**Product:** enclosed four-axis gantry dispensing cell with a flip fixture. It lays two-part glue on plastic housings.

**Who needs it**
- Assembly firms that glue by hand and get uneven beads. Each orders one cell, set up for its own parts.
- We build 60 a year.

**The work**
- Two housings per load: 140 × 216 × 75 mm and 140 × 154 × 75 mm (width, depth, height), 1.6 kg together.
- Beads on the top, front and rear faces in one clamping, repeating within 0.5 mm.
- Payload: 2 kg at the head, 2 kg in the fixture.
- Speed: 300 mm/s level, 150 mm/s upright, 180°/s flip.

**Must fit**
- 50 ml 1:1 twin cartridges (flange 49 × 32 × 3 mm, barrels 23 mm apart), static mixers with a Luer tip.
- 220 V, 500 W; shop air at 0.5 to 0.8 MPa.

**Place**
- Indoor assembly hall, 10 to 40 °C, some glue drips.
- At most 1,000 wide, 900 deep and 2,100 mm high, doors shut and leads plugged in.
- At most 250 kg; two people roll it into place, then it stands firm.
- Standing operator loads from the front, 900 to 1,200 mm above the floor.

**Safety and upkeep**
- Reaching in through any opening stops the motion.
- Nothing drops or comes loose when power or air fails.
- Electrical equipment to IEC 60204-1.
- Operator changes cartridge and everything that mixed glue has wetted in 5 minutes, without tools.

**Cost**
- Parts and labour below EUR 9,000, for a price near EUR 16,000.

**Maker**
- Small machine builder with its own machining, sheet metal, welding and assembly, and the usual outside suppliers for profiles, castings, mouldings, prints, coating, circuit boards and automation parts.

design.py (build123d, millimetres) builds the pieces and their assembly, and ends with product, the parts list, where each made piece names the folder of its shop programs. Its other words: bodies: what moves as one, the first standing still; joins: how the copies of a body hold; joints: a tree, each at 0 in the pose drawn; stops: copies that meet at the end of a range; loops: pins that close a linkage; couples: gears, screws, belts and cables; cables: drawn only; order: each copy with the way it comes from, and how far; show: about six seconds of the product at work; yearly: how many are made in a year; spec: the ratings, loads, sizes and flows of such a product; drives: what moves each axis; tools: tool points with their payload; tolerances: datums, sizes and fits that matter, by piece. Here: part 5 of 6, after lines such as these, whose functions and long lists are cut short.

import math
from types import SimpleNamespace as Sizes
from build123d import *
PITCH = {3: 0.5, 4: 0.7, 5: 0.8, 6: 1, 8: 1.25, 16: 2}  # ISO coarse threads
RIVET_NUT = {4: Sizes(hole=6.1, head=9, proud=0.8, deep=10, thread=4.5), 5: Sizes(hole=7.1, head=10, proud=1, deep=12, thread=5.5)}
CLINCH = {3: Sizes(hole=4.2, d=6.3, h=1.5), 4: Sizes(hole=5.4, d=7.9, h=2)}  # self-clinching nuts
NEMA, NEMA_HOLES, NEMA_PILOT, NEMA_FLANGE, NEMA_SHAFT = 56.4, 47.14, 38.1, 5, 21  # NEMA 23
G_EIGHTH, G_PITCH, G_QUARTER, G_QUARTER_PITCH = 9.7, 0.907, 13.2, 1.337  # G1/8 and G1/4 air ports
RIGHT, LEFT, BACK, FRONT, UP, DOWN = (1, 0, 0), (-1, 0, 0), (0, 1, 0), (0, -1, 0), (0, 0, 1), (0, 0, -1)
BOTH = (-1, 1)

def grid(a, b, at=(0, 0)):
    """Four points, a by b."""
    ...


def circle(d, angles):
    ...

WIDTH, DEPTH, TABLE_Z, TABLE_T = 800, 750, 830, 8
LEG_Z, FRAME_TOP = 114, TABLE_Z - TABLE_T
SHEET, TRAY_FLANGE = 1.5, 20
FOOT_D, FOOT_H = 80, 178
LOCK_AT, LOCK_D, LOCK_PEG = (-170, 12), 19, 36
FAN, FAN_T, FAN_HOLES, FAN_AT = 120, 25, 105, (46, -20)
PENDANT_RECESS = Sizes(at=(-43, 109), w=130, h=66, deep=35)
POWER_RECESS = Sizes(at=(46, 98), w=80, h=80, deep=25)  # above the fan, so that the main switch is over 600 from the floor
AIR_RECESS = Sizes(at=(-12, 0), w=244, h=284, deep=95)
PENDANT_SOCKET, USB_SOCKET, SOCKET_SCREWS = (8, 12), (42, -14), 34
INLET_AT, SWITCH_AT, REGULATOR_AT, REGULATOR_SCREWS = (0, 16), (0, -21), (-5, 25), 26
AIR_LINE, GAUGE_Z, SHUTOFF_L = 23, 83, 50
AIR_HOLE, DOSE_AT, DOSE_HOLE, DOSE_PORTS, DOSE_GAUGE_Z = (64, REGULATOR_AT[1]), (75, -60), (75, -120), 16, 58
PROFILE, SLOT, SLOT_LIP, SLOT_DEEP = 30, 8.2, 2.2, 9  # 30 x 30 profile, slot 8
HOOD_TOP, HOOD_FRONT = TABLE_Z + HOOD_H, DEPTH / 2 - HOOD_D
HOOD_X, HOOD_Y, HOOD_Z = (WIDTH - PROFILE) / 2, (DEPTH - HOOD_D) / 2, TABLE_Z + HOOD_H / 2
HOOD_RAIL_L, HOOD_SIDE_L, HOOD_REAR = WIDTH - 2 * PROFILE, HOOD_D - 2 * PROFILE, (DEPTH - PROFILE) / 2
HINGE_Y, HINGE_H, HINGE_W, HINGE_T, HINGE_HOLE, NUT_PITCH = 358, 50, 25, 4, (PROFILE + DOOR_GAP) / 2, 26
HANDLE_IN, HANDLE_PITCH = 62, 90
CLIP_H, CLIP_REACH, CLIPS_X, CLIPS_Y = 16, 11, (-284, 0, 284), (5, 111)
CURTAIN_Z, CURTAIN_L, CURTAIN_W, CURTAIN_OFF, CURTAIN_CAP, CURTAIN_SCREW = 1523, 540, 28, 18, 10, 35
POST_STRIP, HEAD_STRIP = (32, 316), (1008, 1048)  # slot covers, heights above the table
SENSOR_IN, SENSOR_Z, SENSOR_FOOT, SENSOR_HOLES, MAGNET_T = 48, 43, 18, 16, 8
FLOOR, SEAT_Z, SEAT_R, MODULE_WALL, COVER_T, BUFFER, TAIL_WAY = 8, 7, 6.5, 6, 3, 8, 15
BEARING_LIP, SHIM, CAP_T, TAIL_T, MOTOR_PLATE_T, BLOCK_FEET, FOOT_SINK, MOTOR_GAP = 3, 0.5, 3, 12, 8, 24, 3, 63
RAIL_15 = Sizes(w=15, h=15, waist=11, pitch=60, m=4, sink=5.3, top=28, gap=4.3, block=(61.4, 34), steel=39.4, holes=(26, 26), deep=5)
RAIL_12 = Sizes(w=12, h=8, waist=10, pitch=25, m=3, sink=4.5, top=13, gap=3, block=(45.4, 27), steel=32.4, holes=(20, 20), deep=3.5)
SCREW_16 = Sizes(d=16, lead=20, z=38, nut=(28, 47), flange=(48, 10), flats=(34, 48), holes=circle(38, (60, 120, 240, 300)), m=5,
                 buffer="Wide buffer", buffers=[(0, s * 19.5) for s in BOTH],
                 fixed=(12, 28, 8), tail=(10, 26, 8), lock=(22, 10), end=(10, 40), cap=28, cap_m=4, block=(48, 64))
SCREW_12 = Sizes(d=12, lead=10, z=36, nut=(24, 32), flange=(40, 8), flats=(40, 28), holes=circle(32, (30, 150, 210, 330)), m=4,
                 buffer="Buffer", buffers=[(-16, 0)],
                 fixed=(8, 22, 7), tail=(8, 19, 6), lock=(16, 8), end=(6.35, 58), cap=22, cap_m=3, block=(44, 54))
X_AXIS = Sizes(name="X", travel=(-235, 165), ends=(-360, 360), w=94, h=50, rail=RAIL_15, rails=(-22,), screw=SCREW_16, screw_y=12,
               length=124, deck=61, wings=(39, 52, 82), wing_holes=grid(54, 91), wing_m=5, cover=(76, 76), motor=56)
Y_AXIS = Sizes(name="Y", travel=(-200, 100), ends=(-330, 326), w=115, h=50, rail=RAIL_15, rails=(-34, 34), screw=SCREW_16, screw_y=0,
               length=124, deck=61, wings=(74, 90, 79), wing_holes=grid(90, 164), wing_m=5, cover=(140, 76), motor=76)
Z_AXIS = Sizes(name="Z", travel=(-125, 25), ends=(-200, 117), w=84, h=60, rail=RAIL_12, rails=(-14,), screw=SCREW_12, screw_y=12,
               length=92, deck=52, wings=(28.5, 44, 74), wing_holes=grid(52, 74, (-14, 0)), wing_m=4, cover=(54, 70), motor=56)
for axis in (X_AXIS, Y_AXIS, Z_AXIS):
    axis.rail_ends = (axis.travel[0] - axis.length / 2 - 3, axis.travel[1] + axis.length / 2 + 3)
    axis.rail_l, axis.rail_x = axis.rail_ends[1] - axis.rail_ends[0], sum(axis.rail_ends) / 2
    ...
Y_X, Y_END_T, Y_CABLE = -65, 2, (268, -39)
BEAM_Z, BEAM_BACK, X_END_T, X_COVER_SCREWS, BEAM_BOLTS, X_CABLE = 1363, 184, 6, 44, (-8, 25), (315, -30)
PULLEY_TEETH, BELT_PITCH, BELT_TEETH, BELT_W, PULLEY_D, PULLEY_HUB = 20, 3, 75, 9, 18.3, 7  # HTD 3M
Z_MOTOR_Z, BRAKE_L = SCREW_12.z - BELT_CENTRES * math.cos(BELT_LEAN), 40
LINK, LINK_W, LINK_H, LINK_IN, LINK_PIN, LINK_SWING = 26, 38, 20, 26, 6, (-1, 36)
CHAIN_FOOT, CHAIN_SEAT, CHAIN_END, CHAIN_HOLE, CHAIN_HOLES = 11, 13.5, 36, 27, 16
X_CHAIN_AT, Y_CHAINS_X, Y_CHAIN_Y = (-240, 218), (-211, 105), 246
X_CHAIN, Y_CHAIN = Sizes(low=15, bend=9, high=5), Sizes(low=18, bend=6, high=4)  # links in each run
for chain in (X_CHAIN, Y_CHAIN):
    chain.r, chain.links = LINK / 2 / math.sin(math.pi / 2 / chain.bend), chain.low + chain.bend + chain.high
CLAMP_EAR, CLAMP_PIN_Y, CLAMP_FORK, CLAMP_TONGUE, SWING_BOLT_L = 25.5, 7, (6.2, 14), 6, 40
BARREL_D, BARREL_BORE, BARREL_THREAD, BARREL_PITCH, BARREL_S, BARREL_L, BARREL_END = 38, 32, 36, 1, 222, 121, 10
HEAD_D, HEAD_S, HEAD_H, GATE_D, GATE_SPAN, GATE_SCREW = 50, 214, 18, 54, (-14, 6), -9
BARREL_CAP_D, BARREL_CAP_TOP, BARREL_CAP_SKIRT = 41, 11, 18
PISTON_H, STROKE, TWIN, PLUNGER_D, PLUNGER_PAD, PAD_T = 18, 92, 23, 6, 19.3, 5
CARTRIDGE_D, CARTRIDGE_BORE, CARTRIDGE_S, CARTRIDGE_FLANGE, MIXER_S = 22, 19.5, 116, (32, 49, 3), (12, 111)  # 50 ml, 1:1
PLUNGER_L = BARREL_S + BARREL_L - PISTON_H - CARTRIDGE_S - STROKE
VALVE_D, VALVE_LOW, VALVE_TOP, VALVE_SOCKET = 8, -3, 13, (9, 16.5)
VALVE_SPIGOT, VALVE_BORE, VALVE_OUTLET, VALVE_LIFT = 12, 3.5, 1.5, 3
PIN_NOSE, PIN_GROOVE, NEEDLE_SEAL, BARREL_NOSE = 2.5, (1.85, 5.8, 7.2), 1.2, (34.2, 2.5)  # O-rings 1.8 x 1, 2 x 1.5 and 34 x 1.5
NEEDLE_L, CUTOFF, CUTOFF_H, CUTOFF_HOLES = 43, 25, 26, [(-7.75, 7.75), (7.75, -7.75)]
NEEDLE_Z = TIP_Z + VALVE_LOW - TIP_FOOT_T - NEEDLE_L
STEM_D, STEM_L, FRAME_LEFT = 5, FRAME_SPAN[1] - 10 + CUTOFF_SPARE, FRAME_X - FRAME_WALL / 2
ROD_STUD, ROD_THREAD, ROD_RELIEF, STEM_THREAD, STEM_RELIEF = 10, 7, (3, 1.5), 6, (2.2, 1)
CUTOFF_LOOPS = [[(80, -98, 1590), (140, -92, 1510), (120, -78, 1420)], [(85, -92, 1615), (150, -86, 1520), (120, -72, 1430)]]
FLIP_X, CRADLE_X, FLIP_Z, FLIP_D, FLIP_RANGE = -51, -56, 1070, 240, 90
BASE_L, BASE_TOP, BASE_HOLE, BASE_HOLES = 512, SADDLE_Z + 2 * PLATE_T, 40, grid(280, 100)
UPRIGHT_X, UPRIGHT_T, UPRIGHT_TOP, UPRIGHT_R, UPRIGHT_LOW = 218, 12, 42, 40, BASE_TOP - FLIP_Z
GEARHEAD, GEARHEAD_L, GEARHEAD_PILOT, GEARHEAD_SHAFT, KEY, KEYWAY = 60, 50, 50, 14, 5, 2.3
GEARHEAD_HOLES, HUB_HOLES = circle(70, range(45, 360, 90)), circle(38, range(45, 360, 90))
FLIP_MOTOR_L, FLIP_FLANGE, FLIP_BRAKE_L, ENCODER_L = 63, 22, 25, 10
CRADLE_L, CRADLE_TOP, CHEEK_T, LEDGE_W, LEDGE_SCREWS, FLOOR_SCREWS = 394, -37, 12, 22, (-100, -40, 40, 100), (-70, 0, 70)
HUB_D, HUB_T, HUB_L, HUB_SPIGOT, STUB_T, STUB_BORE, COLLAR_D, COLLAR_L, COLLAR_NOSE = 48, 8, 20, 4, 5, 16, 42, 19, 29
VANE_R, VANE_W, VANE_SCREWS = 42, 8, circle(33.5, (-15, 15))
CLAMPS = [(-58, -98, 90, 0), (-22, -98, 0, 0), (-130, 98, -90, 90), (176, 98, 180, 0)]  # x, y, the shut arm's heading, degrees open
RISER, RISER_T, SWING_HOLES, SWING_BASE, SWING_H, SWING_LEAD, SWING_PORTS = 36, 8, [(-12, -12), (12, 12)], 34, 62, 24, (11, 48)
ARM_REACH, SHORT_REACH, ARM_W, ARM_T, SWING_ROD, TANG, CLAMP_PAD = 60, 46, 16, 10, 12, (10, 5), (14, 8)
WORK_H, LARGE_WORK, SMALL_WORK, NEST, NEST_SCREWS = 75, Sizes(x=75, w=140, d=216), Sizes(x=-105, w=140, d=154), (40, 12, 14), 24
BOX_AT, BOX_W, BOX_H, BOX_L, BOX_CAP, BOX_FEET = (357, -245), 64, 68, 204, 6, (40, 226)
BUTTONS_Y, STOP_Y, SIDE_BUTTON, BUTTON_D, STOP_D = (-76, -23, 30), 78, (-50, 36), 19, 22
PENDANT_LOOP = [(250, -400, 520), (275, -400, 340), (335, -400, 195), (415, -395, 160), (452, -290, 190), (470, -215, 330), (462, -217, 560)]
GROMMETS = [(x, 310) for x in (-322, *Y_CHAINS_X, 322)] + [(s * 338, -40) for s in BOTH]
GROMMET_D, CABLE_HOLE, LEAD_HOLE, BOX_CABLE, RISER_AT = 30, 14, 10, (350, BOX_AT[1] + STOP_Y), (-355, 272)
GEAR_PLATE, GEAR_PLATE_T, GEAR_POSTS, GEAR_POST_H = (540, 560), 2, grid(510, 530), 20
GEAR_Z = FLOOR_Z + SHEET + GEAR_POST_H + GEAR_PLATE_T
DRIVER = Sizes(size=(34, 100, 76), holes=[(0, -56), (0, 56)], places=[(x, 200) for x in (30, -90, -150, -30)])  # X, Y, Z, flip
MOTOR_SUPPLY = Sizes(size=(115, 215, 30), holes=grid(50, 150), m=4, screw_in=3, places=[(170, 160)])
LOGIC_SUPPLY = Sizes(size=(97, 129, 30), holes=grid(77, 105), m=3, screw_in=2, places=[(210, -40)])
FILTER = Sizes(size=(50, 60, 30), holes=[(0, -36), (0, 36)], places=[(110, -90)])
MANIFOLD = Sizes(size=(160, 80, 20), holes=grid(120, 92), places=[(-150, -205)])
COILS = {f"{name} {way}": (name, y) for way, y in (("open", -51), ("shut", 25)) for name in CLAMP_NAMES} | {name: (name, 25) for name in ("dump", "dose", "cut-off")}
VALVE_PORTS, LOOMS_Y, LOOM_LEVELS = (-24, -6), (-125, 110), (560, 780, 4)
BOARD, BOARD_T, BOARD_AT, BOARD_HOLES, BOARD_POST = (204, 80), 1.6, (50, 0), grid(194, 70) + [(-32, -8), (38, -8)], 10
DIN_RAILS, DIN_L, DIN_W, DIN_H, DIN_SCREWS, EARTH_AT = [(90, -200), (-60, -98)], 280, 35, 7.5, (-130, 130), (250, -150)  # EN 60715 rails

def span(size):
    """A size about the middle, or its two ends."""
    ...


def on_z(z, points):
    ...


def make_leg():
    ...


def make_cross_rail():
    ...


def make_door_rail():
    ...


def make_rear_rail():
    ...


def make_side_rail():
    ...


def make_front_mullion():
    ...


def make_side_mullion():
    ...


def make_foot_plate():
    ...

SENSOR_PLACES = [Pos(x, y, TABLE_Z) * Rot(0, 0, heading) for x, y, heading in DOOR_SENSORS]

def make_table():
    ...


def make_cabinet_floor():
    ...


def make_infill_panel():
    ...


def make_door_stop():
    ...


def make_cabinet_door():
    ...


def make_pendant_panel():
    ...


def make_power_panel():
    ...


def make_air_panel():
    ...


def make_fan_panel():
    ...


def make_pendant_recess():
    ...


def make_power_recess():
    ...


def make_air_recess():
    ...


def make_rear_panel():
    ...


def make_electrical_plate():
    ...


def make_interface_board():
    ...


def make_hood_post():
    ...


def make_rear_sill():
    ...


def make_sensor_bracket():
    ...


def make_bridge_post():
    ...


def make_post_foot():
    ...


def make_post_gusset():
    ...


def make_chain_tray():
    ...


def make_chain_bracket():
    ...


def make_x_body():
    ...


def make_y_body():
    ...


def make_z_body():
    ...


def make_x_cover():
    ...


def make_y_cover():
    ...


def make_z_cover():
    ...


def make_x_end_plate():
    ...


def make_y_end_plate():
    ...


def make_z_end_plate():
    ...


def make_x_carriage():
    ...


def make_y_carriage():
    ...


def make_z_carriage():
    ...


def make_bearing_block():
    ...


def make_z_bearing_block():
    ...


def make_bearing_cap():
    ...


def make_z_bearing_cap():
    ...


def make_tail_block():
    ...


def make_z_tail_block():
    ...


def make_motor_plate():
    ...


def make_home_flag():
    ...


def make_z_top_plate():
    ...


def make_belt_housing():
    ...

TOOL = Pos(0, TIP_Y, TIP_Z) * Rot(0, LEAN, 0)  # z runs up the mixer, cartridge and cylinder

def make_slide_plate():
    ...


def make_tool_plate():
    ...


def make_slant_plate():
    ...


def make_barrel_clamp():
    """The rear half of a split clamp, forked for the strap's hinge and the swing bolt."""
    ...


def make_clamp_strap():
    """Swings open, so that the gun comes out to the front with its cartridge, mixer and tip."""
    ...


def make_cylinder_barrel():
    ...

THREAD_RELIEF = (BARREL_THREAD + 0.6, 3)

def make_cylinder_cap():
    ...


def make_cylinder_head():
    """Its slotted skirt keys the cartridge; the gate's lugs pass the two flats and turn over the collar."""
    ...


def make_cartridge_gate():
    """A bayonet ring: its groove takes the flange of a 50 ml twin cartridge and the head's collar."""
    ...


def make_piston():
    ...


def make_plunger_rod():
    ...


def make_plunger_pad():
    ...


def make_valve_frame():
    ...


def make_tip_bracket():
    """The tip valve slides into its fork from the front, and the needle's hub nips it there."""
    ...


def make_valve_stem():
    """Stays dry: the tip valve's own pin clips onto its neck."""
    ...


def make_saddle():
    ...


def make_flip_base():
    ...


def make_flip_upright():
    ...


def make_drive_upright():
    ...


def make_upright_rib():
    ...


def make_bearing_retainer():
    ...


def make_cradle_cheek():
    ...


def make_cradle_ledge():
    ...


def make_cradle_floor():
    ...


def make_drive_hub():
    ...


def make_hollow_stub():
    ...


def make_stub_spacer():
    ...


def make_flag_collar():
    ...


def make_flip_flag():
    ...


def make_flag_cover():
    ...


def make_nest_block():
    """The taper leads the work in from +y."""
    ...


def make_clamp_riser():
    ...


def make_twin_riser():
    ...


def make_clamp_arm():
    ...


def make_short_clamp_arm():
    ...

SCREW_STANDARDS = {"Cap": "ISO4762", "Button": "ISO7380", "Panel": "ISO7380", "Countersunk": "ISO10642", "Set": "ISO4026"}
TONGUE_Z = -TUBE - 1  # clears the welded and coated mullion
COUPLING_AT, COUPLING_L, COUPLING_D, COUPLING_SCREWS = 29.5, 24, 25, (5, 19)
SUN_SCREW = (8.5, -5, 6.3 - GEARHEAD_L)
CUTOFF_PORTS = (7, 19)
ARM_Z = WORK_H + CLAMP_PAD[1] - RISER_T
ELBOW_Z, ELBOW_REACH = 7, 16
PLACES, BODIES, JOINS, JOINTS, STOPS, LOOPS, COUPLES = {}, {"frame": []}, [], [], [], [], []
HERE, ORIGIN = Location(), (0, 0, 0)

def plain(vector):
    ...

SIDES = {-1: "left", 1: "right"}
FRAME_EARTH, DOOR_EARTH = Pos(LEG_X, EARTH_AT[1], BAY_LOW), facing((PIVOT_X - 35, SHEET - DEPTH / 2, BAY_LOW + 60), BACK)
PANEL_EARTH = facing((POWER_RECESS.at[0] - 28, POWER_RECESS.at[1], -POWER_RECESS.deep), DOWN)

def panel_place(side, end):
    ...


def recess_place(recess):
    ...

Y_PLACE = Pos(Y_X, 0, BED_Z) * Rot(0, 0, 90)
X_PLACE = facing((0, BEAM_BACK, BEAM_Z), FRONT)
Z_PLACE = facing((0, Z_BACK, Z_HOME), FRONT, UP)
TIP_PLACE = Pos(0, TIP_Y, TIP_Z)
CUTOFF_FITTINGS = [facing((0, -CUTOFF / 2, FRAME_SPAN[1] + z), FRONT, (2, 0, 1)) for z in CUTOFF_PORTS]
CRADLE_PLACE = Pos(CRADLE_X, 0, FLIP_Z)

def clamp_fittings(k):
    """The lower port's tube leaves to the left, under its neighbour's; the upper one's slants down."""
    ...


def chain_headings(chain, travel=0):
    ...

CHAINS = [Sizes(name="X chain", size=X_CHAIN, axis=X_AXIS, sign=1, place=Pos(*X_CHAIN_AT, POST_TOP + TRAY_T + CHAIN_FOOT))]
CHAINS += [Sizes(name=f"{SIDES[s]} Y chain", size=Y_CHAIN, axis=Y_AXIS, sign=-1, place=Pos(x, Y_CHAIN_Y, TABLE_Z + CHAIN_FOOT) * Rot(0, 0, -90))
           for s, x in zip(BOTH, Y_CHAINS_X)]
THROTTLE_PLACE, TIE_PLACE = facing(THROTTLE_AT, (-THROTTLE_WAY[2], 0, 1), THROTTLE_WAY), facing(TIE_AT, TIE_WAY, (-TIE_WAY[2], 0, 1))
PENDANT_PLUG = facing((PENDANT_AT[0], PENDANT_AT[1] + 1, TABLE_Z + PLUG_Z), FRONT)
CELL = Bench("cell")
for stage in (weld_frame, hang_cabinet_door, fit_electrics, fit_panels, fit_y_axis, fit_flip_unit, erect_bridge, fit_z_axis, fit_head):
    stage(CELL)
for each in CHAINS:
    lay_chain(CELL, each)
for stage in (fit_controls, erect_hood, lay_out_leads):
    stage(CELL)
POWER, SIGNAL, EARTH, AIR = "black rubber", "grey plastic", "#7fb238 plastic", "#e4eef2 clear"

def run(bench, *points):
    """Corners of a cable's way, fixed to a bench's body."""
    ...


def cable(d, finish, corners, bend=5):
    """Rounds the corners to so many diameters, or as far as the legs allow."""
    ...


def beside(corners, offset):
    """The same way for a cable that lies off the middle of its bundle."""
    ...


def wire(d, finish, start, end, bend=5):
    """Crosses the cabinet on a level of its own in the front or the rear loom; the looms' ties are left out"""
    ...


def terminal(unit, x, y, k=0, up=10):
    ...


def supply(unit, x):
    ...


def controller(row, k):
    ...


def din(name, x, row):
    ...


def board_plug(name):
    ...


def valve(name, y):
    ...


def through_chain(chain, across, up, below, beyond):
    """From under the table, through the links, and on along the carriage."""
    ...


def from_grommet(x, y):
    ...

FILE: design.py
def wire_cabinet():
    power = CELL.at(panel_place(1, 1) * recess_place(POWER_RECESS) * Pos(0, 0, SHEET))
    inlet, switch = power.at(Pos(*INLET_AT)), power.at(Pos(*SWITCH_AT))
    cable(5, POWER, run(inlet, (-5, 3, -20), (-5, 3, -60)) + run(switch, (-5, -3, -60), (-5, -3, -34)))
    wire(3, EARTH, run(inlet, (5, 0, -20), (5, 0, -45)), run(CELL, (EARTH_AT[0], EARTH_AT[1] + 14, GEAR_Z + 5)))
    for k, stud in enumerate((CELL.at(DOOR_EARTH, "cabinet door"), CELL.at(FRAME_EARTH), CELL.at(panel_place(1, 1) * PANEL_EARTH))):
        wire(3, EARTH, din("Terminal row", 7 * k + 29, -1), run(CELL.at(stud.place), (0, 14, 105)) + run(stud, (0, 14, 6)))
    wire(5, POWER, run(switch, (5, 0, -34), (5, 0, -85)), din("Breaker", 0, -1))
    wire(5, POWER, din("Breaker", 0, 1), terminal(FILTER, 0, -22, up=0))
    wire(5, POWER, terminal(FILTER, 14, 22, up=0), supply(LOGIC_SUPPLY, 30))
    wire(5, POWER, terminal(FILTER, -14, 22, up=0), supply(MOTOR_SUPPLY, 40))
    wire(6, POWER, supply(MOTOR_SUPPLY, -30), din("Contactor-1", 10, 1))
    wire(6, POWER, din("Contactor-1", 10, -1), din("Contactor-2", -10, -1))
    wire(6, POWER, din("Contactor-2", 10, 1), din("Terminal row", -24, 1))
    wire(4, POWER, supply(LOGIC_SUPPLY, -30), din("Terminal row", 8, -1))
    for x, load in ((-6, controller(-1, 9)), (2, din("Guard terminals", 56, 1)), (10, board_plug("supply")), (18, din("Safety controller", 18, -1))):
        wire(3, POWER, din("Terminal row", x, 1), load)
    for k in (1, 2):
        wire(4, POWER, din("Safety controller", 10 * k - 20, -1), din(f"Contactor-{k}", -14, 1))
    wire(3, POWER, din("Safety controller", 16, 1), board_plug("enable"))
    wire(6, SIGNAL, controller(-1, 8), board_plug("outputs"))
    for k in range(len(DRIVER.places)):
        wire(5, POWER, din("Terminal row", 9 * k - 40, -1), terminal(DRIVER, 7, 8, k))
        wire(4, SIGNAL, din("Guard terminals", 8 * k + 20, 1), terminal(DRIVER, 7, -25, k))
        wire(4, SIGNAL, controller(1, 9 - k), terminal(DRIVER, 4, -38, k))
    for name, coil in COILS.items():
        wire(3, SIGNAL, board_plug(name), valve(*coil))
    wire(3, SIGNAL, controller(-1, 3), valve("pressure", 0))
    for s in BOTH:
        fan = CELL.at(panel_place(s, 1) * Pos(s * (FAN_AT[0] - 38), FAN_AT[1] - 52))
        wire(3, POWER, board_plug(f"{SIDES[s]} fan"), run(fan, (0, 0, -FAN_T - 25), (0, 0, -FAN_T)))
    sockets = CELL.at(panel_place(1, -1) * recess_place(PENDANT_RECESS))
    wire(5, SIGNAL, controller(-1, 7), run(sockets, (*PENDANT_SOCKET, -55), (*PENDANT_SOCKET, -16)))
    wire(4, SIGNAL, controller(-1, 6), run(sockets, (*USB_SOCKET, -45), (*USB_SOCKET, SHEET - 14)))
    air = CELL.at(panel_place(-1, -1) * recess_place(AIR_RECESS) * Pos(0, 0, SHEET))
    hose = run(air, (REGULATOR_AT[0] + 24, REGULATOR_AT[1], AIR_LINE), (*AIR_HOLE, AIR_LINE), (*AIR_HOLE, -36))
    x, y, _ = hose[-1][1]
    cable(8, "#4d8fd6 plastic", hose + run(CELL, (x, y, GEAR_Z + 12), (MANIFOLD.places[0][0] - MANIFOLD.size[0] / 2, y, GEAR_Z + 12)), 4)
    for s, port in zip(BOTH, (valve("dump", VALVE_PORTS[0]), valve("dose", VALVE_PORTS[1]))):
        hole, x = (DOSE_HOLE[0] + s * 2.2, DOSE_HOLE[1]), DOSE_AT[0] + s * DOSE_PORTS / 2
        wire(4, AIR, port, run(air, (*hole, -28), (*hole, AIR_LINE), (x, DOSE_AT[1] - 36, AIR_LINE), (x, DOSE_AT[1] - 21, AIR_LINE)))


def wire_module(axis, place, hole, k, below):
    """Motor and home switch of X or Y, through the hole in the channel's floor."""
    module, socket = CELL.at(place), axis.shoulder + MOTOR_GAP + axis.motor - 14
    ends = [(socket, axis.screw_y - NEMA / 2 - 4, axis.screw.z), (axis.switch[0] + 15, axis.switch[1], SEAT_Z + BOARD_POST + 2)]
    for d, finish, source, off, end in zip((6, 3), (POWER, SIGNAL), (terminal(DRIVER, 7, 36, k), controller(1, k)), (2, -4), ends):
        wire(d, finish, source, beside(run(module, (*hole, end[2])) + below, module.way((0, off, 0)))[::-1] + run(module, end))


def wire_head():
    (x, y), chain, slide = GROMMETS[0], CHAINS[0], CELL.at(Z_PLACE, "X carriage")
    carriage, head, level = CELL.at(HERE, "X carriage"), CELL.at(HERE, "Z carriage"), chain.place.position.Z
    below = run(CELL, (RISER_AT[0], X_CHAIN_AT[1], level), (*RISER_AT, level), (*RISER_AT, TABLE_Z + 130), (x, y, TABLE_Z + 40), (x, y, FRAME_TOP))
    out = lambda across, up: through_chain(chain, across, up, below, run(carriage, (-72, X_CHAIN_AT[1], level + 2 * X_CHAIN.r)))
    socket, brake = Z_AXIS.ends[1] - Z_AXIS.motor + 8, Z_AXIS.ends[1] - Z_AXIS.motor - BRAKE_L / 2
    wire(6, POWER, terminal(DRIVER, 7, 36, 2), out(0, 3) + run(slide, (socket, 72, Z_MOTOR_Z), (socket, NEMA / 2 + 8, Z_MOTOR_Z)))
    wire(4, POWER, board_plug("Z brake"), out(7, 3) + run(slide, (brake, 72, Z_MOTOR_Z), (brake, 25, Z_MOTOR_Z)))
    wire(3, POWER, controller(1, 2), out(-7, 3) + run(slide, (Z_AXIS.switch[0], 60, -9), (*Z_AXIS.switch, -9), (*Z_AXIS.switch, SEAT_Z + BOARD_POST)))
    tie, throttle = head.at(TIE_PLACE), head.at(THROTTLE_PLACE)
    cap = head.at(TOOL * Pos(0, 0, BARREL_S + BARREL_L + BARREL_CAP_TOP))
    tails = [run(throttle, (-60, 0, 0), (65, 0, 0)) + run(cap, (0, 0, 42), (0, 0, 2))]
    tails += [run(head, *CUTOFF_LOOPS[k]) + run(head.at(TIP_PLACE * place), (50, 0, ELBOW_Z), (ELBOW_REACH - 9, 0, ELBOW_Z)) for k, place in enumerate(CUTOFF_FITTINGS)]
    ports = [valve("dose", VALVE_PORTS[0]), *(valve("cut-off", port) for port in VALVE_PORTS)]
    for across, (u, v), port, tail in zip((-7, 0, 7), circle(5.4, (0, 120, 240)), ports, tails):
        slack = run(carriage, (-115 + u, 150, 1540 + v)) + run(head, (-115 + u, 0, 1495 + v)) + run(tie, (u, v, -55), (u, v, 40))
        wire(4, AIR, port, out(across, -3) + slack + tail)

def wire_flip_unit():
    flip, cradle = CELL.at(Pos(FLIP_X, 0, FLIP_Z), "Y carriage"), CELL.at(CRADLE_PLACE, "cradle")
    (left, right), level = (x - FLIP_X for x in Y_CHAINS_X), UPRIGHT_LOW + CHAIN_SEAT
    outside, motor = BASE_L / 2 + 12, UPRIGHT_X + UPRIGHT_T + GEARHEAD_L + FLIP_MOTOR_L
    front, under = -FLIP_D / 2 - 18, -GEARHEAD / 2 - 4
    round_the_foot = run(flip, (right, -52, level - 5), (right + 52, -52, level - 5), (right + 50, front, level - 4), (outside, front, level - 16), (outside, -62, level - 6))
    out = lambda across: through_chain(CHAINS[2], across, 0, from_grommet(*GROMMETS[2]), round_the_foot)
    wire(6, POWER, terminal(DRIVER, 7, 36, 3), out(-3) + run(flip, (outside + 4, 0, under), (motor - 14, 0, under)))
    wire(5, POWER, terminal(DRIVER, 10, -12, 3), out(3) + run(flip, (outside + 8, -11, under), (motor + 3, -11, under)))
    wire(3, POWER, board_plug("flip brake"), out(-7.5) + run(flip, (outside + 4, 11, under), (motor + 3, 11, under)))
    cover, clear = -UPRIGHT_X - UPRIGHT_T - 38, STUB_T + 12.5 - CRADLE_L / 2
    arch = run(flip, (left, -56, level - 2), (left - 36, -56, level - 6.5), (cover, -56, level - 6.5))
    stub = arch + run(flip, (cover, 0, level + 45), (cover, 0, 0)) + run(cradle, (clear, 0, 0))
    tubes = [through_chain(CHAINS[1], 4 * i, 4 * j, from_grommet(*GROMMETS[1]), stub) for i in (-1, 0, 1) for j in (-1, 0, 1) if i or j]
    tubes.sort(key=lambda tube: -tube[-1][1].Y)
    for k, (x, y, *_) in enumerate(CLAMPS, 1):
        for j, (port, place) in enumerate(zip(VALVE_PORTS, clamp_fittings(k))):
            drop = 35.5 if (k, j) == (4, 1) else 12  # this one passes the large housing below its nests' tops
            fitting = run(cradle.at(place), (ELBOW_REACH + drop, 0, ELBOW_Z), (ELBOW_REACH - 9, 0, ELBOW_Z))
            edge, z = math.copysign(FLIP_D / 2 + 9 - 6 * (k % 2), y), fitting[0][1].Z - FLIP_Z
            wire(4, AIR, valve(f"clamp {k}", port), tubes.pop() + run(cradle, (clear, edge, z)) + fitting, 4)
    switch = flip.at(Pos(-UPRIGHT_X - UPRIGHT_T - 2, 0, 0))
    lead = through_chain(CHAINS[1], -8, 0, from_grommet(*GROMMETS[1]), arch)
    wire(3, POWER, controller(1, 3), lead + run(switch, (0, -13, -74), (0, -13, -47), (0, -VANE_R, -36), (0, -VANE_R, -15)))


def wire_guards():
    wire(7, POWER, din("Guard terminals", 50, -1), run(CELL, (*BOX_CABLE, TABLE_Z + BOX_H - 40)))
    wire(7, SIGNAL, din("Guard terminals", -10, 1), din("Safety controller", -14, 1))
    wire(5, SIGNAL, din("Guard terminals", -30, 1), controller(-1, 2))
    wire(3, POWER, din("Guard terminals", -50, 1), board_plug("release"))
    wire(4, SIGNAL, din("Safety controller", 4, 1), controller(-1, 5))
    for s, (x, y) in zip(BOTH, GROMMETS[-2:]):
        post, plug = CELL.at(Pos(s * HOOD_X, HOOD_FRONT, TABLE_Z)), CURTAIN_Z - CURTAIN_L / 2 - CURTAIN_CAP - 40 - TABLE_Z
        slot = run(post, (-s * 34, -7, 9), (0, -7, 9), (0, 5, 26), (0, 5, plug - 52), (0, -CURTAIN_OFF, plug - 16), (0, -CURTAIN_OFF, plug))
        wire(4, POWER, din("Guard terminals", 18 + 10 * s, -1), run(CELL, (x, y - 2, FRAME_TOP), (x, y - 2, TABLE_Z + 22)) + slot)
    holes_up = [(x, y + 6) for x, y in GROMMETS[-2:]] + [(x, y + 11) for x, y in GROMMETS[1:3]]
    for k, (place, at) in enumerate(zip(SENSOR_PLACES, holes_up)):
        end = math.copysign(17, (place.inverse() * Pos(*at)).position.Y)
        rise = run(CELL, (*at, FRAME_TOP), (*at, TABLE_Z + SENSOR_Z))
        wire(3, POWER, din("Guard terminals", 14 * k - 54, -1), rise + run(CELL.at(place), (8, end, SENSOR_Z)))
    plug = CELL.at(panel_place(1, -1) * recess_place(PENDANT_RECESS) * Pos(*PENDANT_SOCKET, SHEET))
    cable(5.5, "#e8752c plastic", run(CELL.at(PENDANT_PLUG), (0, 0, 50), (0, 0, 78)) + run(CELL, *PENDANT_LOOP) + run(plug, (0, 0, 80), (0, 0, 50)), 20)


wire_cabinet()
wire_module(X_AXIS, X_PLACE, X_CABLE, 0, run(CELL.at(X_PLACE), (*X_CABLE, -84)) + run(CELL, (-RISER_AT[0], RISER_AT[1], BEAM_Z - 130), (-RISER_AT[0], RISER_AT[1], TABLE_Z + 130),
                                                                                    (*GROMMETS[3], TABLE_Z + 40), (*GROMMETS[3], FRAME_TOP)))
wire_module(Y_AXIS, Y_PLACE, Y_CABLE, 1, run(CELL.at(Y_PLACE), (*Y_CABLE, -TABLE_T)))
wire_head()
wire_flip_unit()
wire_guards()


# ================================================================ a work cycle
def chain_pose(chain, position):
    """The links' angles as the bend rolls along; two hinges in the bend are left to close the chain."""
    travel, size = chain.sign * position, chain.size
    now, drawn = chain_headings(size, travel), chain_headings(size)
    top = size.low + size.bend + round(travel / 2 / LINK)
    free = (min(top, size.links - 1), min(top, size.links - 1) - size.bend // 3)
    return {chain.bodies[k]: round(now[k] - now[k - 1] - drawn[k] + drawn[k - 1], 2) for k in range(chain.first, size.links) if k not in free}


def traverse(start, end, speed, **others):
    """X and Y run from start to end in steps of half a link; others go from their first value to their second."""
    count = math.ceil(max(abs(b - a) for a, b in zip(start, end)) / (LINK / 2))
    steps = []
    for k in range(1, count + 1):
        move = {name: round(a + (b - a) * k / count, 2) for name, (a, b) in {"X": (start[0], end[0]), "Y": (start[1], end[1]), **others}.items()}
        for chain in CHAINS:
            move.update(chain_pose(chain, move[chain.axis.name]))
        steps.append({"move": move, "seconds": round(math.dist(start, end) / speed / count, 3), "steady": True})
    return steps


LOADING, BEAD, SIDE_BEAD = (0, -150), [(60, -80), (60, 30), (-30, 30)], [(-100, 0), (-135, 0)]
NEEDLE_GAP = 1
BEAD_Z, SIDE_BEAD_Z = (FLIP_Z + face + NEEDLE_GAP - NEEDLE_Z for face in (CRADLE_TOP + WORK_H, SMALL_WORK.d / 2))
SHOW = [*traverse((0, 0), LOADING, 250), {"move": {"clamp 3": -90}, "seconds": 0.4}, *traverse(LOADING, BEAD[0], 250),
        {"move": {"Z": BEAD_Z}, "seconds": 0.8}, {"move": {"cut-off": VALVE_LIFT}, "seconds": 0.1},
        *traverse(BEAD[0], BEAD[1], 150, plunger=(0, 20)), *traverse(BEAD[1], BEAD[2], 150, plunger=(20, 36)),
        {"move": {"cut-off": 0}, "seconds": 0.1}, {"move": {"Z": 20}, "seconds": 0.9}, *traverse(BEAD[2], SIDE_BEAD[0], 100, flip=(0, FLIP_RANGE)),
        {"move": {"Z": SIDE_BEAD_Z}, "seconds": 0.7}, {"move": {"cut-off": VALVE_LIFT}, "seconds": 0.1}, *traverse(*SIDE_BEAD, 100, plunger=(36, 44)),
        {"move": {"cut-off": 0}, "seconds": 0.1}, {"move": {"Z": 0}, "seconds": 0.5}, *traverse(SIDE_BEAD[1], (0, 0), 200, flip=(FLIP_RANGE, 0))]

# ================================================================ bill of materials
COAT, SILVER, BLACK, PANE = "#d3d1da paint", "aluminium", "black plastic", "#5c9dc4 clear"
MADE = {
    ("mild steel S235", COAT): ["Leg", "Cross rail", "Door rail", "Rear rail", "Side rail", "Front mullion", "Side mullion", "Foot plate", "Table", "Door stop"],
    ("steel DC01", COAT): ["Cabinet floor", "Infill panel", "Cabinet door", "Pendant panel", "Power panel", "Air panel", "Fan panel", "Rear panel",
                           "Pendant recess", "Power recess", "Air recess"],
    ("galvanised steel DX51D", "zinc steel"): ["Electrical plate"],
    ("FR4", "green plastic"): ["Interface board"],
    ("aluminium 6063-T6", SILVER): ["Hood post", "Hood rail", "Hood side rail", "Rear sill", "Side sill", "Hinge stile", "Latch stile", "Side door rail",
                                    "Rear door rail", "X body", "Y body", "Z body", "X cover", "Y cover", "Z cover"],
    ("acrylic", PANE): ["Side pane", "Rear pane", "Roof pane"],
    ("stainless steel 304", "stainless steel"): ["Sensor bracket", "Chain tray", "Chain bracket", "Y end plate", "Z end plate", "Bearing cap", "Z bearing cap",
                                                 "Home flag", "Flip flag"],
    ("aluminium 6061-T6", SILVER): ["Bridge post", "Post foot", "Post gusset", "X end plate", "X carriage", "Y carriage", "Z carriage", "Bearing block",
                                    "Z bearing block", "Tail block", "Z tail block", "Motor plate", "Z top plate", "Slide plate", "Tool plate", "Slant plate",
                                    "Barrel clamp", "Clamp strap", "Cylinder barrel", "Cylinder cap", "Cylinder head", "Valve frame", "Saddle", "Flip base",
                                    "Flip upright", "Upright rib", "Bearing retainer", "Cradle cheek", "Cradle ledge", "Cradle floor", "Stub spacer",
                                    "Flag collar", "Clamp arm", "Door insert", "Drive upright", "Short clamp arm"],
    ("stainless steel 303", "stainless steel"): ["Plunger rod", "Cartridge gate", "Tip bracket", "Valve stem", "Drive hub", "Hollow stub"],
    ("acetal (POM)", "white plastic"): ["Nest block", "Piston", "Plunger pad"],
    ("acetal (POM)", BLACK): ["Clamp riser", "Twin riser"],
    ("PA12", "#a9abb2 paint"): ["Belt housing"],
    ("PA12", "#e8eae6 paint"): ["Flag cover"],
}


def threads(m, points, way, length, male=False, pitch=None):
    return [{"male": male, "d": m, "pitch": pitch or PITCH[m], "from": plain(p), "to": plain(Vector(p) + Vector(way) * length)} for p in points]


def bought(name, material, finish, grams, *screwed, **more):
    return {"bought": name, "material": material, "finish": finish, "grams": grams, **({"threads": sum(screwed, [])} if screwed else {}), **more}


def supply_threads(unit):
    return threads(unit.m, on_z(0, unit.holes), UP, unit.screw_in + 1)


def ball_screw_entry(name, axis, grams):
    screw = axis.screw
    return bought(name, "bearing steel", "bright steel", grams, threads(screw.fixed[0], [(0, 0, 2 * screw.fixed[2] - 1)], UP, screw.lock[1] + 3, True, 1))


STEEL, ZINC, NYLON = "steel", "zinc", "PA6"
FOOT, CASTOR, LOCK = "levelling foot M16, pad 80", "swivel castor 65 with plate", "cabinet lock with quarter-turn handle"
HINGE, CURTAIN = "butt hinge 50 x 50 for 30 profile", "safety light curtain bar 24 V 3 W, 540 long, with brackets"
REGULATOR, CHAIN = "air filter regulator G1/4 with gauge, 1 MPa", "cable chain, 14 x 26 inside, pitch 26"
GUIDE, Z_GUIDE = "profile rail and carriage 15, standard, 11.4 kN", "profile rail and carriage miniature 12, long, 3.72 kN"
SPINDLE, Z_SPINDLE = "ball screw and nut 16 x 20, ends machined", "ball screw and nut 12 x 10, ends machined"
X_MOTOR, Y_MOTOR = "NEMA stepper motor 23, 56 x 56, D shaft 8, 1.2 N m, 2.8 A", "NEMA stepper motor 23, 56 x 76, D shaft 8, 1.9 N m, 3 A"
Z_MOTOR = "NEMA stepper motor 23, 56 x 56, D shaft 6.35, 1.2 N m, 2.8 A, with spring brake 1 N m 24 V"
FLIP_MOTOR, REDUCER = "closed-loop stepper motor 60 mm, 2 N m, 4 A, with encoder and spring brake 0.5 N m 24 V", "planetary gearbox 60, 10:1, keyed shaft 14"
SWING, CUTOFF_NAME = "swing clamp air cylinder, bore 25, 90 degrees", "compact air cylinder, bore 12, stroke 5"
BOX, PENDANT = "button box 24 V with emergency stop and four push buttons", "teach pendant 24 V 3 W"
VALVES = "manifold with solenoid valves 24 V 3 W (four 5/3 closed centre, two 3/2, one 5/2), outside pilot air, non-return valve and pressure switch"
SHUTOFF, DOSE = "venting ball valve G1/4 with lever, 15 bar", "precision air regulator 0.01 to 0.5 MPa with gauge, tube 4"
TIP_VALVE, MIXER = "disposable tip valve for a static mixer, Luer inlet, M6 outlet", "static mixer 5.4 x 100, Luer tip"
BARREL_22 = threads(STOP_D, [(0, 0, -SHEET)], DOWN, 18, True, 1.5)
BOUGHT = {
    **{f"Rivet nut M{m}": bought(f"blind rivet nut M{m}, sheet 0.5-3, steel", STEEL, "zinc steel", m - 3, threads(m, [(0, 0, -n.deep)], UP, n.thread))
       for m, n in RIVET_NUT.items()},
    **{f"Clinch nut M{m}": {"bought": f"CLINCH M{m}"} for m in CLINCH},
    "Mains nut": bought("thin panel nut M22x1.5, hexagon 27", "brass", "chrome", 6, threads(STOP_D, [ORIGIN], UP, 3, pitch=1.5)),
    "Socket nut": bought("thin panel nut M12x1, hexagon 14", "brass", "chrome", 1, threads(12, [ORIGIN], UP, 2, pitch=1)),
    "Earth stud": bought("weld stud M5 x 10, ISO 13918 PT", STEEL, "copper", 1.7, threads(5, [(0, 0, 1)], UP, 9, True)),
    "Nylon insert nut": {"bought": "ISO10511 M4"}, "Nut M5": {"bought": "ISO4032 M5"}, "Nut M3": {"bought": "ISO4032 M3"}, "Wing nut": {"bought": "DIN315 M5"},
    "Stop pin": {"bought": "ISO2338 6x22"}, "Dowel 5x16": {"bought": "ISO2338 5x16"}, "Dowel 5x12": {"bought": "ISO2338 5x12"},
    "Piston seal": {"bought": "ORING 28x2"}, "Cap seal": {"bought": "ORING 34x1.5"}, "Needle seal": {"bought": "ORING 2x1.5"},  # EPDM where glue wets them
    "Port plug": bought("blanking plug for a push-in port 4", "PBT", "white plastic", 0.6),
    "Pivot washer": bought("nylon spacer 6.2 x 12 x 2", NYLON, "white plastic", 0.2),
    "Door pivot": bought("shoulder screw 6 x 4, M5 x 12", STEEL, "blackened steel", 5, threads(5, [ORIGIN], DOWN, 12, True)),
    "Plate standoff": bought("hexagon standoff M5 x 20", STEEL, "zinc steel", 10, threads(5, [ORIGIN], UP, GEAR_POST_H)),
    "Standoff": bought("hexagon standoff M3 x 10, male and female", "brass", "brass", 2, threads(3, [ORIGIN], DOWN, 5, True), threads(3, [(0, 0, BOARD_POST)], DOWN, 8)),
    "Buffer": bought("polyurethane buffer 8 x 8 on an M4 stud", "polyurethane", BLACK, 1, threads(4, [ORIGIN], DOWN, 7, True)),
    "Wide buffer": bought("polyurethane buffer 10 x 8 on an M4 stud", "polyurethane", BLACK, 1.4, threads(4, [ORIGIN], DOWN, 7, True)),
    "Clamp pad": bought("polyurethane pad 14 x 8 on an M4 stud", "polyurethane", BLACK, 2, threads(4, [ORIGIN], DOWN, 7, True)),
    "Grommet": bought("rubber membrane grommet 30 for an 8 mm wall", "rubber", "black rubber", 3, flexible=True),
    "Cable grommet": bought("cable grommet 14", NYLON, BLACK, 0.6), "Bed grommet": bought("sleeve grommet 14 x 15", "rubber", "black rubber", 1.4),
    "Lead grommet": bought("cable grommet 10", NYLON, BLACK, 0.4), "Hose grommet": bought("rubber grommet 14", "rubber", "black rubber", 0.7, flexible=True),
    "Wing screw": bought("wing screw DIN 316, M4 x 8", STEEL, "stainless steel", 4, threads(4, [ORIGIN], DOWN, 8, True)),
    "Swing bolt": bought("eye bolt DIN 444 LB, M5 x 40", STEEL, "stainless steel", 9, threads(5, [(0, -SWING_BOLT_L, 0)], BACK, 32, True)),
    "Tip knob": bought("star knob 20 with M4 stud", NYLON, BLACK, 6, threads(4, [ORIGIN], DOWN, 16, True)),
    "Levelling foot": bought(FOOT, STEEL, "chrome", 520, threads(16, [(0, 0, 50)], UP, FOOT_H - 50, True)),
    "Foot pad": bought(FOOT, NYLON, "#c8502a plastic", 45),
    "Castor plate": bought(CASTOR, STEEL, "black paint", 190), "Castor fork": bought(CASTOR, STEEL, "black paint", 200),
    "Castor wheel": bought(CASTOR, NYLON, BLACK, 120), "Castor bolt": {"bought": "ISO4017 M8x12"},
    "Lock case": bought(LOCK, ZINC, "chrome", 60, threads(LOCK_D, [ORIGIN], DOWN, 20, True, 1)),
    "Lock handle": bought(LOCK, ZINC, "chrome", 50, threads(4, [(0, 0, TONGUE_Z - 2.8)], UP, 10)),
    "Lock nut": bought("panel nut M19 x 1", STEEL, "zinc steel", 3, threads(LOCK_D, [ORIGIN], UP, 3, pitch=1)),
    "Lock tongue": bought("cam for a cabinet lock, 64 long", STEEL, "zinc steel", 33),
    "Fan": bought("fan 120 x 25, 24 V 3 W", "PBT", BLACK, 150), "Fan guard": bought("wire finger guard 120", STEEL, "chrome", 36),
    "Mains inlet": bought("round mains inlet, 3 poles, 250 V 16 A", NYLON, BLACK, 25, threads(24, [(0, 0, 4)], UP, 12, True, 1.5), BARREL_22),
    "Mains plug": bought("round mains plug, 3 poles, 250 V 16 A", NYLON, BLACK, 55, threads(24, [(0, 0, 5)], UP, 11, pitch=1.5)),
    "Main switch": bought("main switch, 2 poles, 250 V 10 A", NYLON, "#a81c1c plastic", 40, BARREL_22),
    "Pendant socket": bought("pendant panel socket, 15 poles", NYLON, "zinc steel", 9, threads(3, on_z(0, circle(SOCKET_SCREWS, (0, 180))), DOWN, 4)),
    "Program socket": bought("USB panel socket 12", "brass", "chrome", 9, threads(12, [(0, 0, -SHEET)], DOWN, 14 - SHEET, True, 1)),
    "Lead plug": bought("moulded plug of the pendant lead, 15 poles", "PVC", "#e8752c plastic", 18),
    "Filter regulator": bought(REGULATOR, "aluminium", BLACK, 230, threads(4, on_z(0, circle(REGULATOR_SCREWS, (0, 180))), UP, 9),
                               threads(G_QUARTER, [(-20, 0, AIR_LINE)], RIGHT, 11, pitch=G_QUARTER_PITCH)),
    "Shutoff valve": bought(SHUTOFF, "brass", "chrome", 105, threads(G_QUARTER, [ORIGIN], DOWN, 9, True, G_QUARTER_PITCH),
                            threads(G_QUARTER, [(0, 0, SHUTOFF_L)], DOWN, 11, pitch=G_QUARTER_PITCH)),
    "Shutoff lever": bought(SHUTOFF, STEEL, "#a8281c paint", 20),
    "Air inlet": bought("push-in elbow G1/4, tube 8", "PBT", BLACK, 16, threads(G_QUARTER, [ORIGIN], DOWN, 9, True, G_QUARTER_PITCH)),
    "Dose regulator": bought(DOSE, "aluminium", BLACK, 170, threads(4, on_z(0, circle(REGULATOR_SCREWS, (0, 180))), UP, 9)),
    "Dose dial": bought(DOSE, "aluminium", "white paint", 3),
    "Filter bowl": bought(REGULATOR, "PC", "#b9bcc0 plastic", 45), "Gauge dial": bought(REGULATOR, "aluminium", "white paint", 3),
    "Slot nut": bought("slot nut 8, M5", STEEL, "zinc steel", 9, threads(5, [(0, 0, -SLOT_LIP)], DOWN, 5)),
    "Twin slot nut": bought("slot nut 8, two M5", STEEL, "zinc steel", 20, threads(5, [(0, y, -SLOT_LIP) for y in span(NUT_PITCH)], DOWN, 5)),
    "Post cap": bought("end cap for 30 profile", NYLON, "#c4c6cb plastic", 2),
    **{name: bought(f"cover strip for slot 8, {length} long", "PP", "#b4b6bb plastic", round(length / 70, 1), flexible=True)
       for name, length in (("Post strip", POST_STRIP[1] - POST_STRIP[0]), ("Head strip", HEAD_STRIP[1] - HEAD_STRIP[0]), ("Rail strip", HOOD_RAIL_L - 2))},
    "Roof clip": bought("panel clip for slot 8, M5", NYLON, "#8fb0e0 plastic", 11, threads(5, [(0, -CLIP_H / 2, CLIP_REACH)], BACK, CLIP_H)),
    "Corner key": bought("crimping corner key 21 x 16", "aluminium", SILVER, 35),
    "Hinge post leaf": bought(HINGE, ZINC, "chrome", 36), "Hinge door leaf": bought(HINGE, ZINC, "chrome", 30),
    "Door catch": bought("magnetic door catch for 30 profile", STEEL, "stainless steel", 30),
    "Catch keeper": bought("keeper plate for a magnetic catch", STEEL, "zinc steel", 9),
    "Door handle": bought("bar handle, M5 at 90", "aluminium", SILVER, 80, threads(5, [(0, y, 0) for y in span(HANDLE_PITCH)], UP, 10)),
    "Light curtain": bought(CURTAIN, "aluminium", "#e6b91e paint", 420), "Curtain window": bought(CURTAIN, "acrylic", BLACK, 18),
    "Curtain end": bought(CURTAIN, NYLON, BLACK, 16, threads(12, [(0, CURTAIN_CAP, CURTAIN_OFF)], FRONT, 7, pitch=1)),
    "Curtain plug": bought("M12 plug, 5 poles", NYLON, BLACK, 12, threads(12, [ORIGIN], DOWN, 6, True, 1)),
    "Door sensor": bought("magnetic door sensor 24 V 0.3 W, range 8", "PBT", "#d9a21b plastic", 16, threads(3, [(0, y, 0) for y in span(SENSOR_HOLES)], RIGHT, 8)),
    "Door magnet": bought("self-adhesive actuator for the door sensor", "PBT", "#b9bcc0 plastic", 12),
    "Loom anchor": bought("self-adhesive tie mount, with a tie round 20", NYLON, BLACK, 3),
    "Lead anchor": bought("self-adhesive tie mount, with a tie round 12", NYLON, BLACK, 3),
    "X rail": bought(GUIDE, "bearing steel", "ground steel", 770), "Y rail": bought(GUIDE, "bearing steel", "ground steel", 620),
    "Z rail": bought(Z_GUIDE, "bearing steel", "ground steel", 160),
    "Guide block": bought(GUIDE, "bearing steel", "ground steel", 180, threads(4, on_z(RAIL_15.top, grid(*RAIL_15.holes)), DOWN, RAIL_15.deep)),
    "Z guide block": bought(Z_GUIDE, "bearing steel", "ground steel", 54, threads(3, on_z(RAIL_12.top, grid(*RAIL_12.holes)), DOWN, RAIL_12.deep)),
    "X ball screw": ball_screw_entry(SPINDLE, X_AXIS, 850), "Y ball screw": ball_screw_entry(SPINDLE, Y_AXIS, 700), "Z ball screw": ball_screw_entry(Z_SPINDLE, Z_AXIS, 240),
    "Ball nut": bought(SPINDLE, "bearing steel", "grey steel", 230), "Z ball nut": bought(Z_SPINDLE, "bearing steel", "grey steel", 125),
    "Bearing shim": bought("shim ring 20 x 28 x 0.5, DIN 988", STEEL, "bright steel", 1.2),
    "Z bearing shim": bought("shim ring 16 x 22 x 0.5, DIN 988", STEEL, "bright steel", 0.7),
    "Bearing nut": bought("bearing lock nut M12 x 1", STEEL, "blackened steel", 13, threads(12, [ORIGIN], UP, SCREW_16.lock[1], pitch=1)),
    "Z bearing nut": bought("bearing lock nut M8 x 1", STEEL, "blackened steel", 6, threads(8, [ORIGIN], UP, SCREW_12.lock[1], pitch=1)),
    "Circlip": bought("external circlip DIN 471, 10", "spring steel", "blackened steel", 0.4, flexible=True),
    "Z circlip": bought("external circlip DIN 471, 8", "spring steel", "blackened steel", 0.3, flexible=True),
    "Coupling": bought("flexible shaft coupling 25, bores 8 and 10", "aluminium", SILVER, 26, threads(4, [(COUPLING_D / 2, 0, z) for z in COUPLING_SCREWS], LEFT, 7.5)),
    "X motor": bought(X_MOTOR, STEEL, "black paint", 520), "X rotor": bought(X_MOTOR, STEEL, "ground steel", 190),
    "Y motor": bought(Y_MOTOR, STEEL, "black paint", 760), "Y rotor": bought(Y_MOTOR, STEEL, "ground steel", 290),
    "Z motor": bought(Z_MOTOR, STEEL, "black paint", 520), "Z rotor": bought(Z_MOTOR, STEEL, "ground steel", 185), "Z brake": bought(Z_MOTOR, STEEL, "black paint", 300),
    "Pulley": bought("timing pulley HTD 3M, 20 teeth, 9 mm belt, bore 6.35", "aluminium", SILVER, 12, threads(3, [(8, 0, PULLEY_HUB / 2)], LEFT, 4.8),
                     threads(3, [(0, 8, PULLEY_HUB / 2)], FRONT, 4.8)),
    "Timing belt": bought("timing belt HTD 3M, 9 wide, endless, 225 long", "rubber", "black rubber", 4, flexible=True),
    "Home switch": bought("slotted optical home switch 24 V 0.4 W", "PBT", BLACK, 3),
    "Gearhead flange": bought(REDUCER, "aluminium", "black paint", 170, threads(5, on_z(0, GEARHEAD_HOLES), DOWN, 12)),
    "Gearhead ring": bought(REDUCER, STEEL, "bright steel", 265), "Gearhead output": bought(REDUCER, STEEL, "ground steel", 135),
    "Gearhead adapter": bought(REDUCER, "aluminium", "black paint", 70, threads(4, on_z(-GEARHEAD_L, grid(NEMA_HOLES, NEMA_HOLES)), UP, 10)),
    "Gearhead input": bought(REDUCER, STEEL, "ground steel", 55, threads(3, [(SUN_SCREW[0], 0.75, SUN_SCREW[2])], BACK, 9)),
    "Flip motor": bought(FLIP_MOTOR, STEEL, "black paint", 680), "Flip rotor": bought(FLIP_MOTOR, STEEL, "ground steel", 230),
    "Flip brake": bought(FLIP_MOTOR, STEEL, BLACK, 230), "Flip encoder": bought(FLIP_MOTOR, "PBT", BLACK, 30),
    "Chain link": bought(CHAIN, NYLON, BLACK, 8), "Chain fixed end": bought(CHAIN, NYLON, BLACK, 12), "Chain moving end": bought(CHAIN, NYLON, BLACK, 12),
    "Twin cartridge": bought("twin glue cartridge 50 ml, 1:1", "PP", "#ece9f0 plastic", 20, threads(12, [(0, 0, MIXER_S[1] - 8)], UP, 10, True, 1.5)),
    "Mixer nut": bought(MIXER, "PP", "#55585e plastic", 2, threads(12, [(0, 0, MIXER_S[1])], DOWN, 8, pitch=1.5)),
    "Static mixer": bought(MIXER, "PP", "#ece9f0 plastic", 2),
    "Tip valve": bought(TIP_VALVE, "PP", "#ece9f0 plastic", 1.1, threads(6, [(0, 0, VALVE_LOW - VALVE_SPIGOT)], UP, VALVE_SPIGOT - 3, True)),
    "Valve pin": bought(TIP_VALVE, "acetal (POM)", "white plastic", 0.4), "Pin seal": bought(TIP_VALVE, "rubber EPDM", "black rubber", 0.01),
    "Needle hub": bought("dispensing needle 16 G, hub M6", "brass", "brass", 5, threads(6, [ORIGIN], DOWN, 7.6)),
    "Needle": bought("dispensing needle 16 G, hub M6", "stainless steel", "stainless steel", 0.25),
    "Cutoff cylinder": bought(CUTOFF_NAME, "aluminium", SILVER, 36, threads(5, [(0, -CUTOFF / 2, z) for z in CUTOFF_PORTS], BACK, 5)),
    "Cutoff rod": bought(CUTOFF_NAME, STEEL, "chrome", 7, threads(3, [(0, 0, -10)], UP, 7)),
    "Swing cylinder": bought(SWING, "aluminium", SILVER, 130, threads(4, on_z(0, SWING_HOLES), UP, 10), threads(5, [(0, -SWING_BASE / 2, z) for z in SWING_PORTS], BACK, 4.5)),
    "Swing rod": bought(SWING, STEEL, "chrome", 62, threads(5, [(0, 0, ARM_Z + TANG[1])], DOWN, 10)),
    "Elbow fitting": bought("push-in elbow M5, tube 4", "brass", "chrome", 7, threads(5, [ORIGIN], DOWN, 3.5, True)),
    "Speed controller": bought("push-in throttle elbow M5, tube 4", "PBT", BLACK, 4, threads(5, [ORIGIN], DOWN, 3.5, True)),
    "Cap fitting": bought("push-in fitting G1/8 with its sealing ring, tube 4", "brass", "chrome", 11, threads(G_EIGHTH, [ORIGIN], DOWN, 7, True, G_PITCH)),
    "Inline throttle": bought("in-line air throttle, tube 4", "PBT", BLACK, 12), "Tube tie": bought("cable tie 4", NYLON, "white plastic", 0.3),
    "Large workpiece": bought("customer's housing, large", "ABS", "#8f919c plastic", 900, prop=True),
    "Small workpiece": bought("customer's housing, small", "ABS", "#8f919c plastic", 650, prop=True),
    "Button box": bought(BOX, "aluminium", "#9a9ca0 paint", 270), "Box end": bought(BOX, "ABS", "#4b4e55 plastic", 26),
    "Start button": bought(BOX, NYLON, "#2fbf86 plastic", 12), "Red button": bought(BOX, NYLON, "#e2485a plastic", 12),
    "Stop collar": bought(BOX, ZINC, "chrome", 55), "Emergency stop": bought(BOX, NYLON, "#c81e2b plastic", 14),
    "Pendant": bought(PENDANT, "ABS", "#25282e plastic", 300), "Pendant bumper": bought(PENDANT, "ABS", "#c96a3a plastic", 90),
    "Pendant screen": bought(PENDANT, "glass", "#3f5560 plastic", 13), "Pendant keypad": bought(PENDANT, "PET", "#8493b8 plastic", 15),
    "Stepper driver": bought("stepper driver 48 V 5.6 A with encoder input, enable input and its own logic supply", "aluminium", "black paint", 290),
    "Motor supply": bought("enclosed power supply 220 V to 48 V 350 W", "aluminium", SILVER, 760, supply_threads(MOTOR_SUPPLY)),
    "Logic supply": bought("enclosed power supply 220 V to 24 V 100 W", "aluminium", SILVER, 340, supply_threads(LOGIC_SUPPLY)),
    "Motion controller": bought("four-axis motion controller 24 V 10 W", STEEL, "#3b4048 paint", 650),
    "Mains filter": bought("mains filter 250 V 6 A", STEEL, "zinc steel", 170),
    "Valve manifold": bought(VALVES, "aluminium", SILVER, 530), "Solenoid valve": bought(VALVES, "aluminium", "#c9ccd2 paint", 85),
    "Clamp valve": bought(VALVES, "aluminium", "#c9ccd2 paint", 125), "Pressure switch": bought(VALVES, "PBT", BLACK, 30),
    "DIN rail": bought("top-hat rail 35 x 7.5, 280 long", STEEL, "zinc steel", 100),
    "Breaker": bought("circuit breaker, 2 poles, 250 V 6 A", NYLON, "white plastic", 210),
    "Contactor": bought("contactor 48 V DC 20 A with mirror contact, coil 24 V 3 W", NYLON, "#55585e plastic", 340),
    "Safety controller": bought("safety controller, six two-channel inputs, four outputs with delay, 24 V 3 W", NYLON, "#e6b91e plastic", 260),
    "Guard terminals": bought("24 double-deck rail terminals 1.5 mm2, 17.5 A", NYLON, "#9a9ca0 plastic", 290),
    "Terminal row": bought("twelve rail terminals and three earth terminals 2.5 mm2, 24 A", NYLON, "#9a9ca0 plastic", 200),
    "Toothed washer": bought("toothed lock washer DIN 6797 A, M5", "spring steel", "zinc steel", 0.2),
    "Earth lug": bought("ring terminal M5 for the earth wire", "copper", "zinc steel", 2),
    **{f"{part} ring {size}": {"bought": f"BEARING {size}"} for size in ("6000", "698", "6805") for part in ("Inner", "Outer")},
    **{f"{part} ring {size}": bought(f"angular contact ball bearing {size}", "bearing steel", "ground steel", grams)
       for size, weights in (("7001", (6, 16)), ("708", (4, 9))) for part, grams in zip(("Inner", "Outer"), weights)},
    **{name: {"bought": f"{SCREW_STANDARDS[name.split()[0]]} {name.split()[2]}", "finish": "blackened steel" if name.startswith(("Panel", "Set")) else "stainless steel"}
       for name in PLACES if " screw M" in name},
}
PIECES = {name: {"folder": name.lower().replace(" ", "_"), "material": material, "finish": finish} for (material, finish), names in MADE.items() for name in names}
PIECES["Cylinder barrel"]["threads"] = [t for z, way in ((BARREL_NOSE[1], UP), (BARREL_L - BARREL_NOSE[1], DOWN))
                                        for t in threads(BARREL_THREAD, [(0, 0, z)], way, BARREL_END - 2, True, BARREL_PITCH)]
PIECES["Cylinder cap"]["threads"] = threads(BARREL_THREAD, [(0, 0, -BARREL_END)], UP, BARREL_END - THREAD_RELIEF[1], pitch=BARREL_PITCH) + threads(
    G_EIGHTH, [ORIGIN], UP, BARREL_CAP_TOP, pitch=G_PITCH)
PIECES["Cylinder head"]["threads"] = threads(BARREL_THREAD, [(0, 0, HEAD_H)], DOWN, BARREL_END - THREAD_RELIEF[1], pitch=BARREL_PITCH)
PIECES["Piston"]["threads"] = threads(4, [(0, y, 0) for y in span(TWIN)], UP, ROD_STUD + 1.2)
PIECES["Plunger rod"]["threads"] = threads(4, [(0, 0, PLUNGER_L)], UP, ROD_STUD, True)
PIECES["Valve stem"]["threads"] = threads(3, [(0, 0, STEM_L)], UP, STEM_THREAD, True)


def placed(piece, shape):
    return [place * shape for place in PLACES[piece]]


if __name__ == "__main__":
    assembly = Compound(children=[
        *placed("Leg", make_leg()),  # Leg
        *placed("Side rail", make_side_rail()),  # Side rail
        *placed("Side mullion", make_side_mullion()),  # Side mullion
        *placed("Rear rail", make_rear_rail()),  # Rear rail
        *placed("Cross rail", make_cross_rail()),  # Cross rail
        *placed("Foot plate", make_foot_plate()),  # Foot plate
        *placed("Door rail", make_door_rail()),  # Door rail

        *placed("Front mullion", make_front_mullion()),  # Front mullion
        *placed("Infill panel", make_infill_panel()),  # Infill panel
        *placed("Door stop", make_door_stop()),  # Door stop
        *placed("Cabinet floor", make_cabinet_floor()),  # Cabinet floor
        *placed("Table", make_table()),  # Table
        *placed("Cabinet door", make_cabinet_door()),  # Cabinet door
        *placed("Electrical plate", make_electrical_plate()),  # Electrical plate
        *placed("Interface board", make_interface_board()),  # Interface board
        *placed("Pendant panel", make_pendant_panel()),  # Pendant panel
        *placed("Pendant recess", make_pendant_recess()),  # Pendant recess
        *placed("Power panel", make_power_panel()),  # Power panel
        *placed("Power recess", make_power_recess()),  # Power recess
        *placed("Air panel", make_air_panel()),  # Air panel
        *placed("Air recess", make_air_recess()),  # Air recess
        *placed("Fan panel", make_fan_panel()),  # Fan panel
        *placed("Rear panel", make_rear_panel()),  # Rear panel
        *placed("Y body", make_y_body()),  # Y body
        *placed("Y carriage", make_y_carriage()),  # Y carriage
        *placed("Home flag", make_home_flag()),  # Home flag
        *placed("Bearing block", make_bearing_block()),  # Bearing block
        *placed("Bearing cap", make_bearing_cap()),  # Bearing cap
        *placed("Tail block", make_tail_block()),  # Tail block
        *placed("Motor plate", make_motor_plate()),  # Motor plate
        *placed("Y end plate", make_y_end_plate()),  # Y end plate
        *placed("Y cover", make_y_cover()),  # Y cover
        *placed("Saddle", make_saddle()),  # Saddle
        *placed("Cradle floor", make_cradle_floor()),  # Cradle floor
        *placed("Nest block", make_nest_block()),  # Nest block
        *placed("Twin riser", make_twin_riser()),  # Twin riser
        *placed("Clamp riser", make_clamp_riser()),  # Clamp riser
        *placed("Clamp arm", make_clamp_arm()),  # Clamp arm
        *placed("Short clamp arm", make_short_clamp_arm()),  # Short clamp arm
        *placed("Cradle cheek", make_cradle_cheek()),  # Cradle cheek
        *placed("Cradle ledge", make_cradle_ledge()),  # Cradle ledge
        *placed("Hollow stub", make_hollow_stub()),  # Hollow stub
        *placed("Stub spacer", make_stub_spacer()),  # Stub spacer
        *placed("Drive hub", make_drive_hub()),  # Drive hub
        *placed("Flip upright", make_flip_upright()),  # Flip upright
        *placed("Upright rib", make_upright_rib()),  # Upright rib
        *placed("Bearing retainer", make_bearing_retainer()),  # Bearing retainer
        *placed("Drive upright", make_drive_upright()),  # Drive upright
        *placed("Flip base", make_flip_base()),  # Flip base
        *placed("Flag collar", make_flag_collar()),  # Flag collar
        *placed("Flip flag", make_flip_flag()),  # Flip flag
        *placed("Flag cover", make_flag_cover()),  # Flag cover
        *placed("Post foot", make_post_foot()),  # Post foot
        *placed("Bridge post", make_bridge_post()),  # Bridge post
        *placed("Post gusset", make_post_gusset()),  # Post gusset
        *placed("X body", make_x_body()),  # X body
        *placed("X carriage", make_x_carriage()),  # X carriage
        *placed("X end plate", make_x_end_plate()),  # X end plate
        *placed("X cover", make_x_cover()),  # X cover
        *placed("Chain tray", make_chain_tray()),  # Chain tray
        *placed("Z body", make_z_body()),  # Z body
        *placed("Z carriage", make_z_carriage()),  # Z carriage
        *placed("Z bearing block", make_z_bearing_block()),  # Z bearing block
        *placed("Z bearing cap", make_z_bearing_cap()),  # Z bearing cap
        *placed("Z tail block", make_z_tail_block()),  # Z tail block
        *placed("Z end plate", make_z_end_plate()),  # Z end plate
        *placed("Z top plate", make_z_top_plate()),  # Z top plate
        *placed("Z cover", make_z_cover()),  # Z cover
        *placed("Chain bracket", make_chain_bracket()),  # Chain bracket
        *placed("Belt housing", make_belt_housing()),  # Belt housing
        *placed("Slide plate", make_slide_plate()),  # Slide plate
        *placed("Tool plate", make_tool_plate()),  # Tool plate
        *placed("Slant plate", make_slant_plate()),  # Slant plate
        *placed("Valve frame", make_valve_frame()),  # Valve frame
        *placed("Tip bracket", make_tip_bracket()),  # Tip bracket
        *placed("Valve stem", make_valve_stem()),  # Valve stem
        *placed("Barrel clamp", make_barrel_clamp()),  # Barrel clamp
        *placed("Cylinder head", make_cylinder_head()),  # Cylinder head
        *placed("Piston", make_piston()),  # Piston
        *placed("Plunger rod", make_plunger_rod()),  # Plunger rod
        *placed("Plunger pad", make_plunger_pad()),  # Plunger pad
        *placed("Cylinder barrel", make_cylinder_barrel()),  # Cylinder barrel
        *placed("Cylinder cap", make_cylinder_cap()),  # Cylinder cap
        *placed("Cartridge gate", make_cartridge_gate()),  # Cartridge gate
        *placed("Clamp strap", make_clamp_strap()),  # Clamp strap
        *placed("Sensor bracket", make_sensor_bracket()),  # Sensor bracket
        *placed("Hood post", make_hood_post()),  # Hood post
        *placed("Rear sill", make_rear_sill()),  # Rear sill
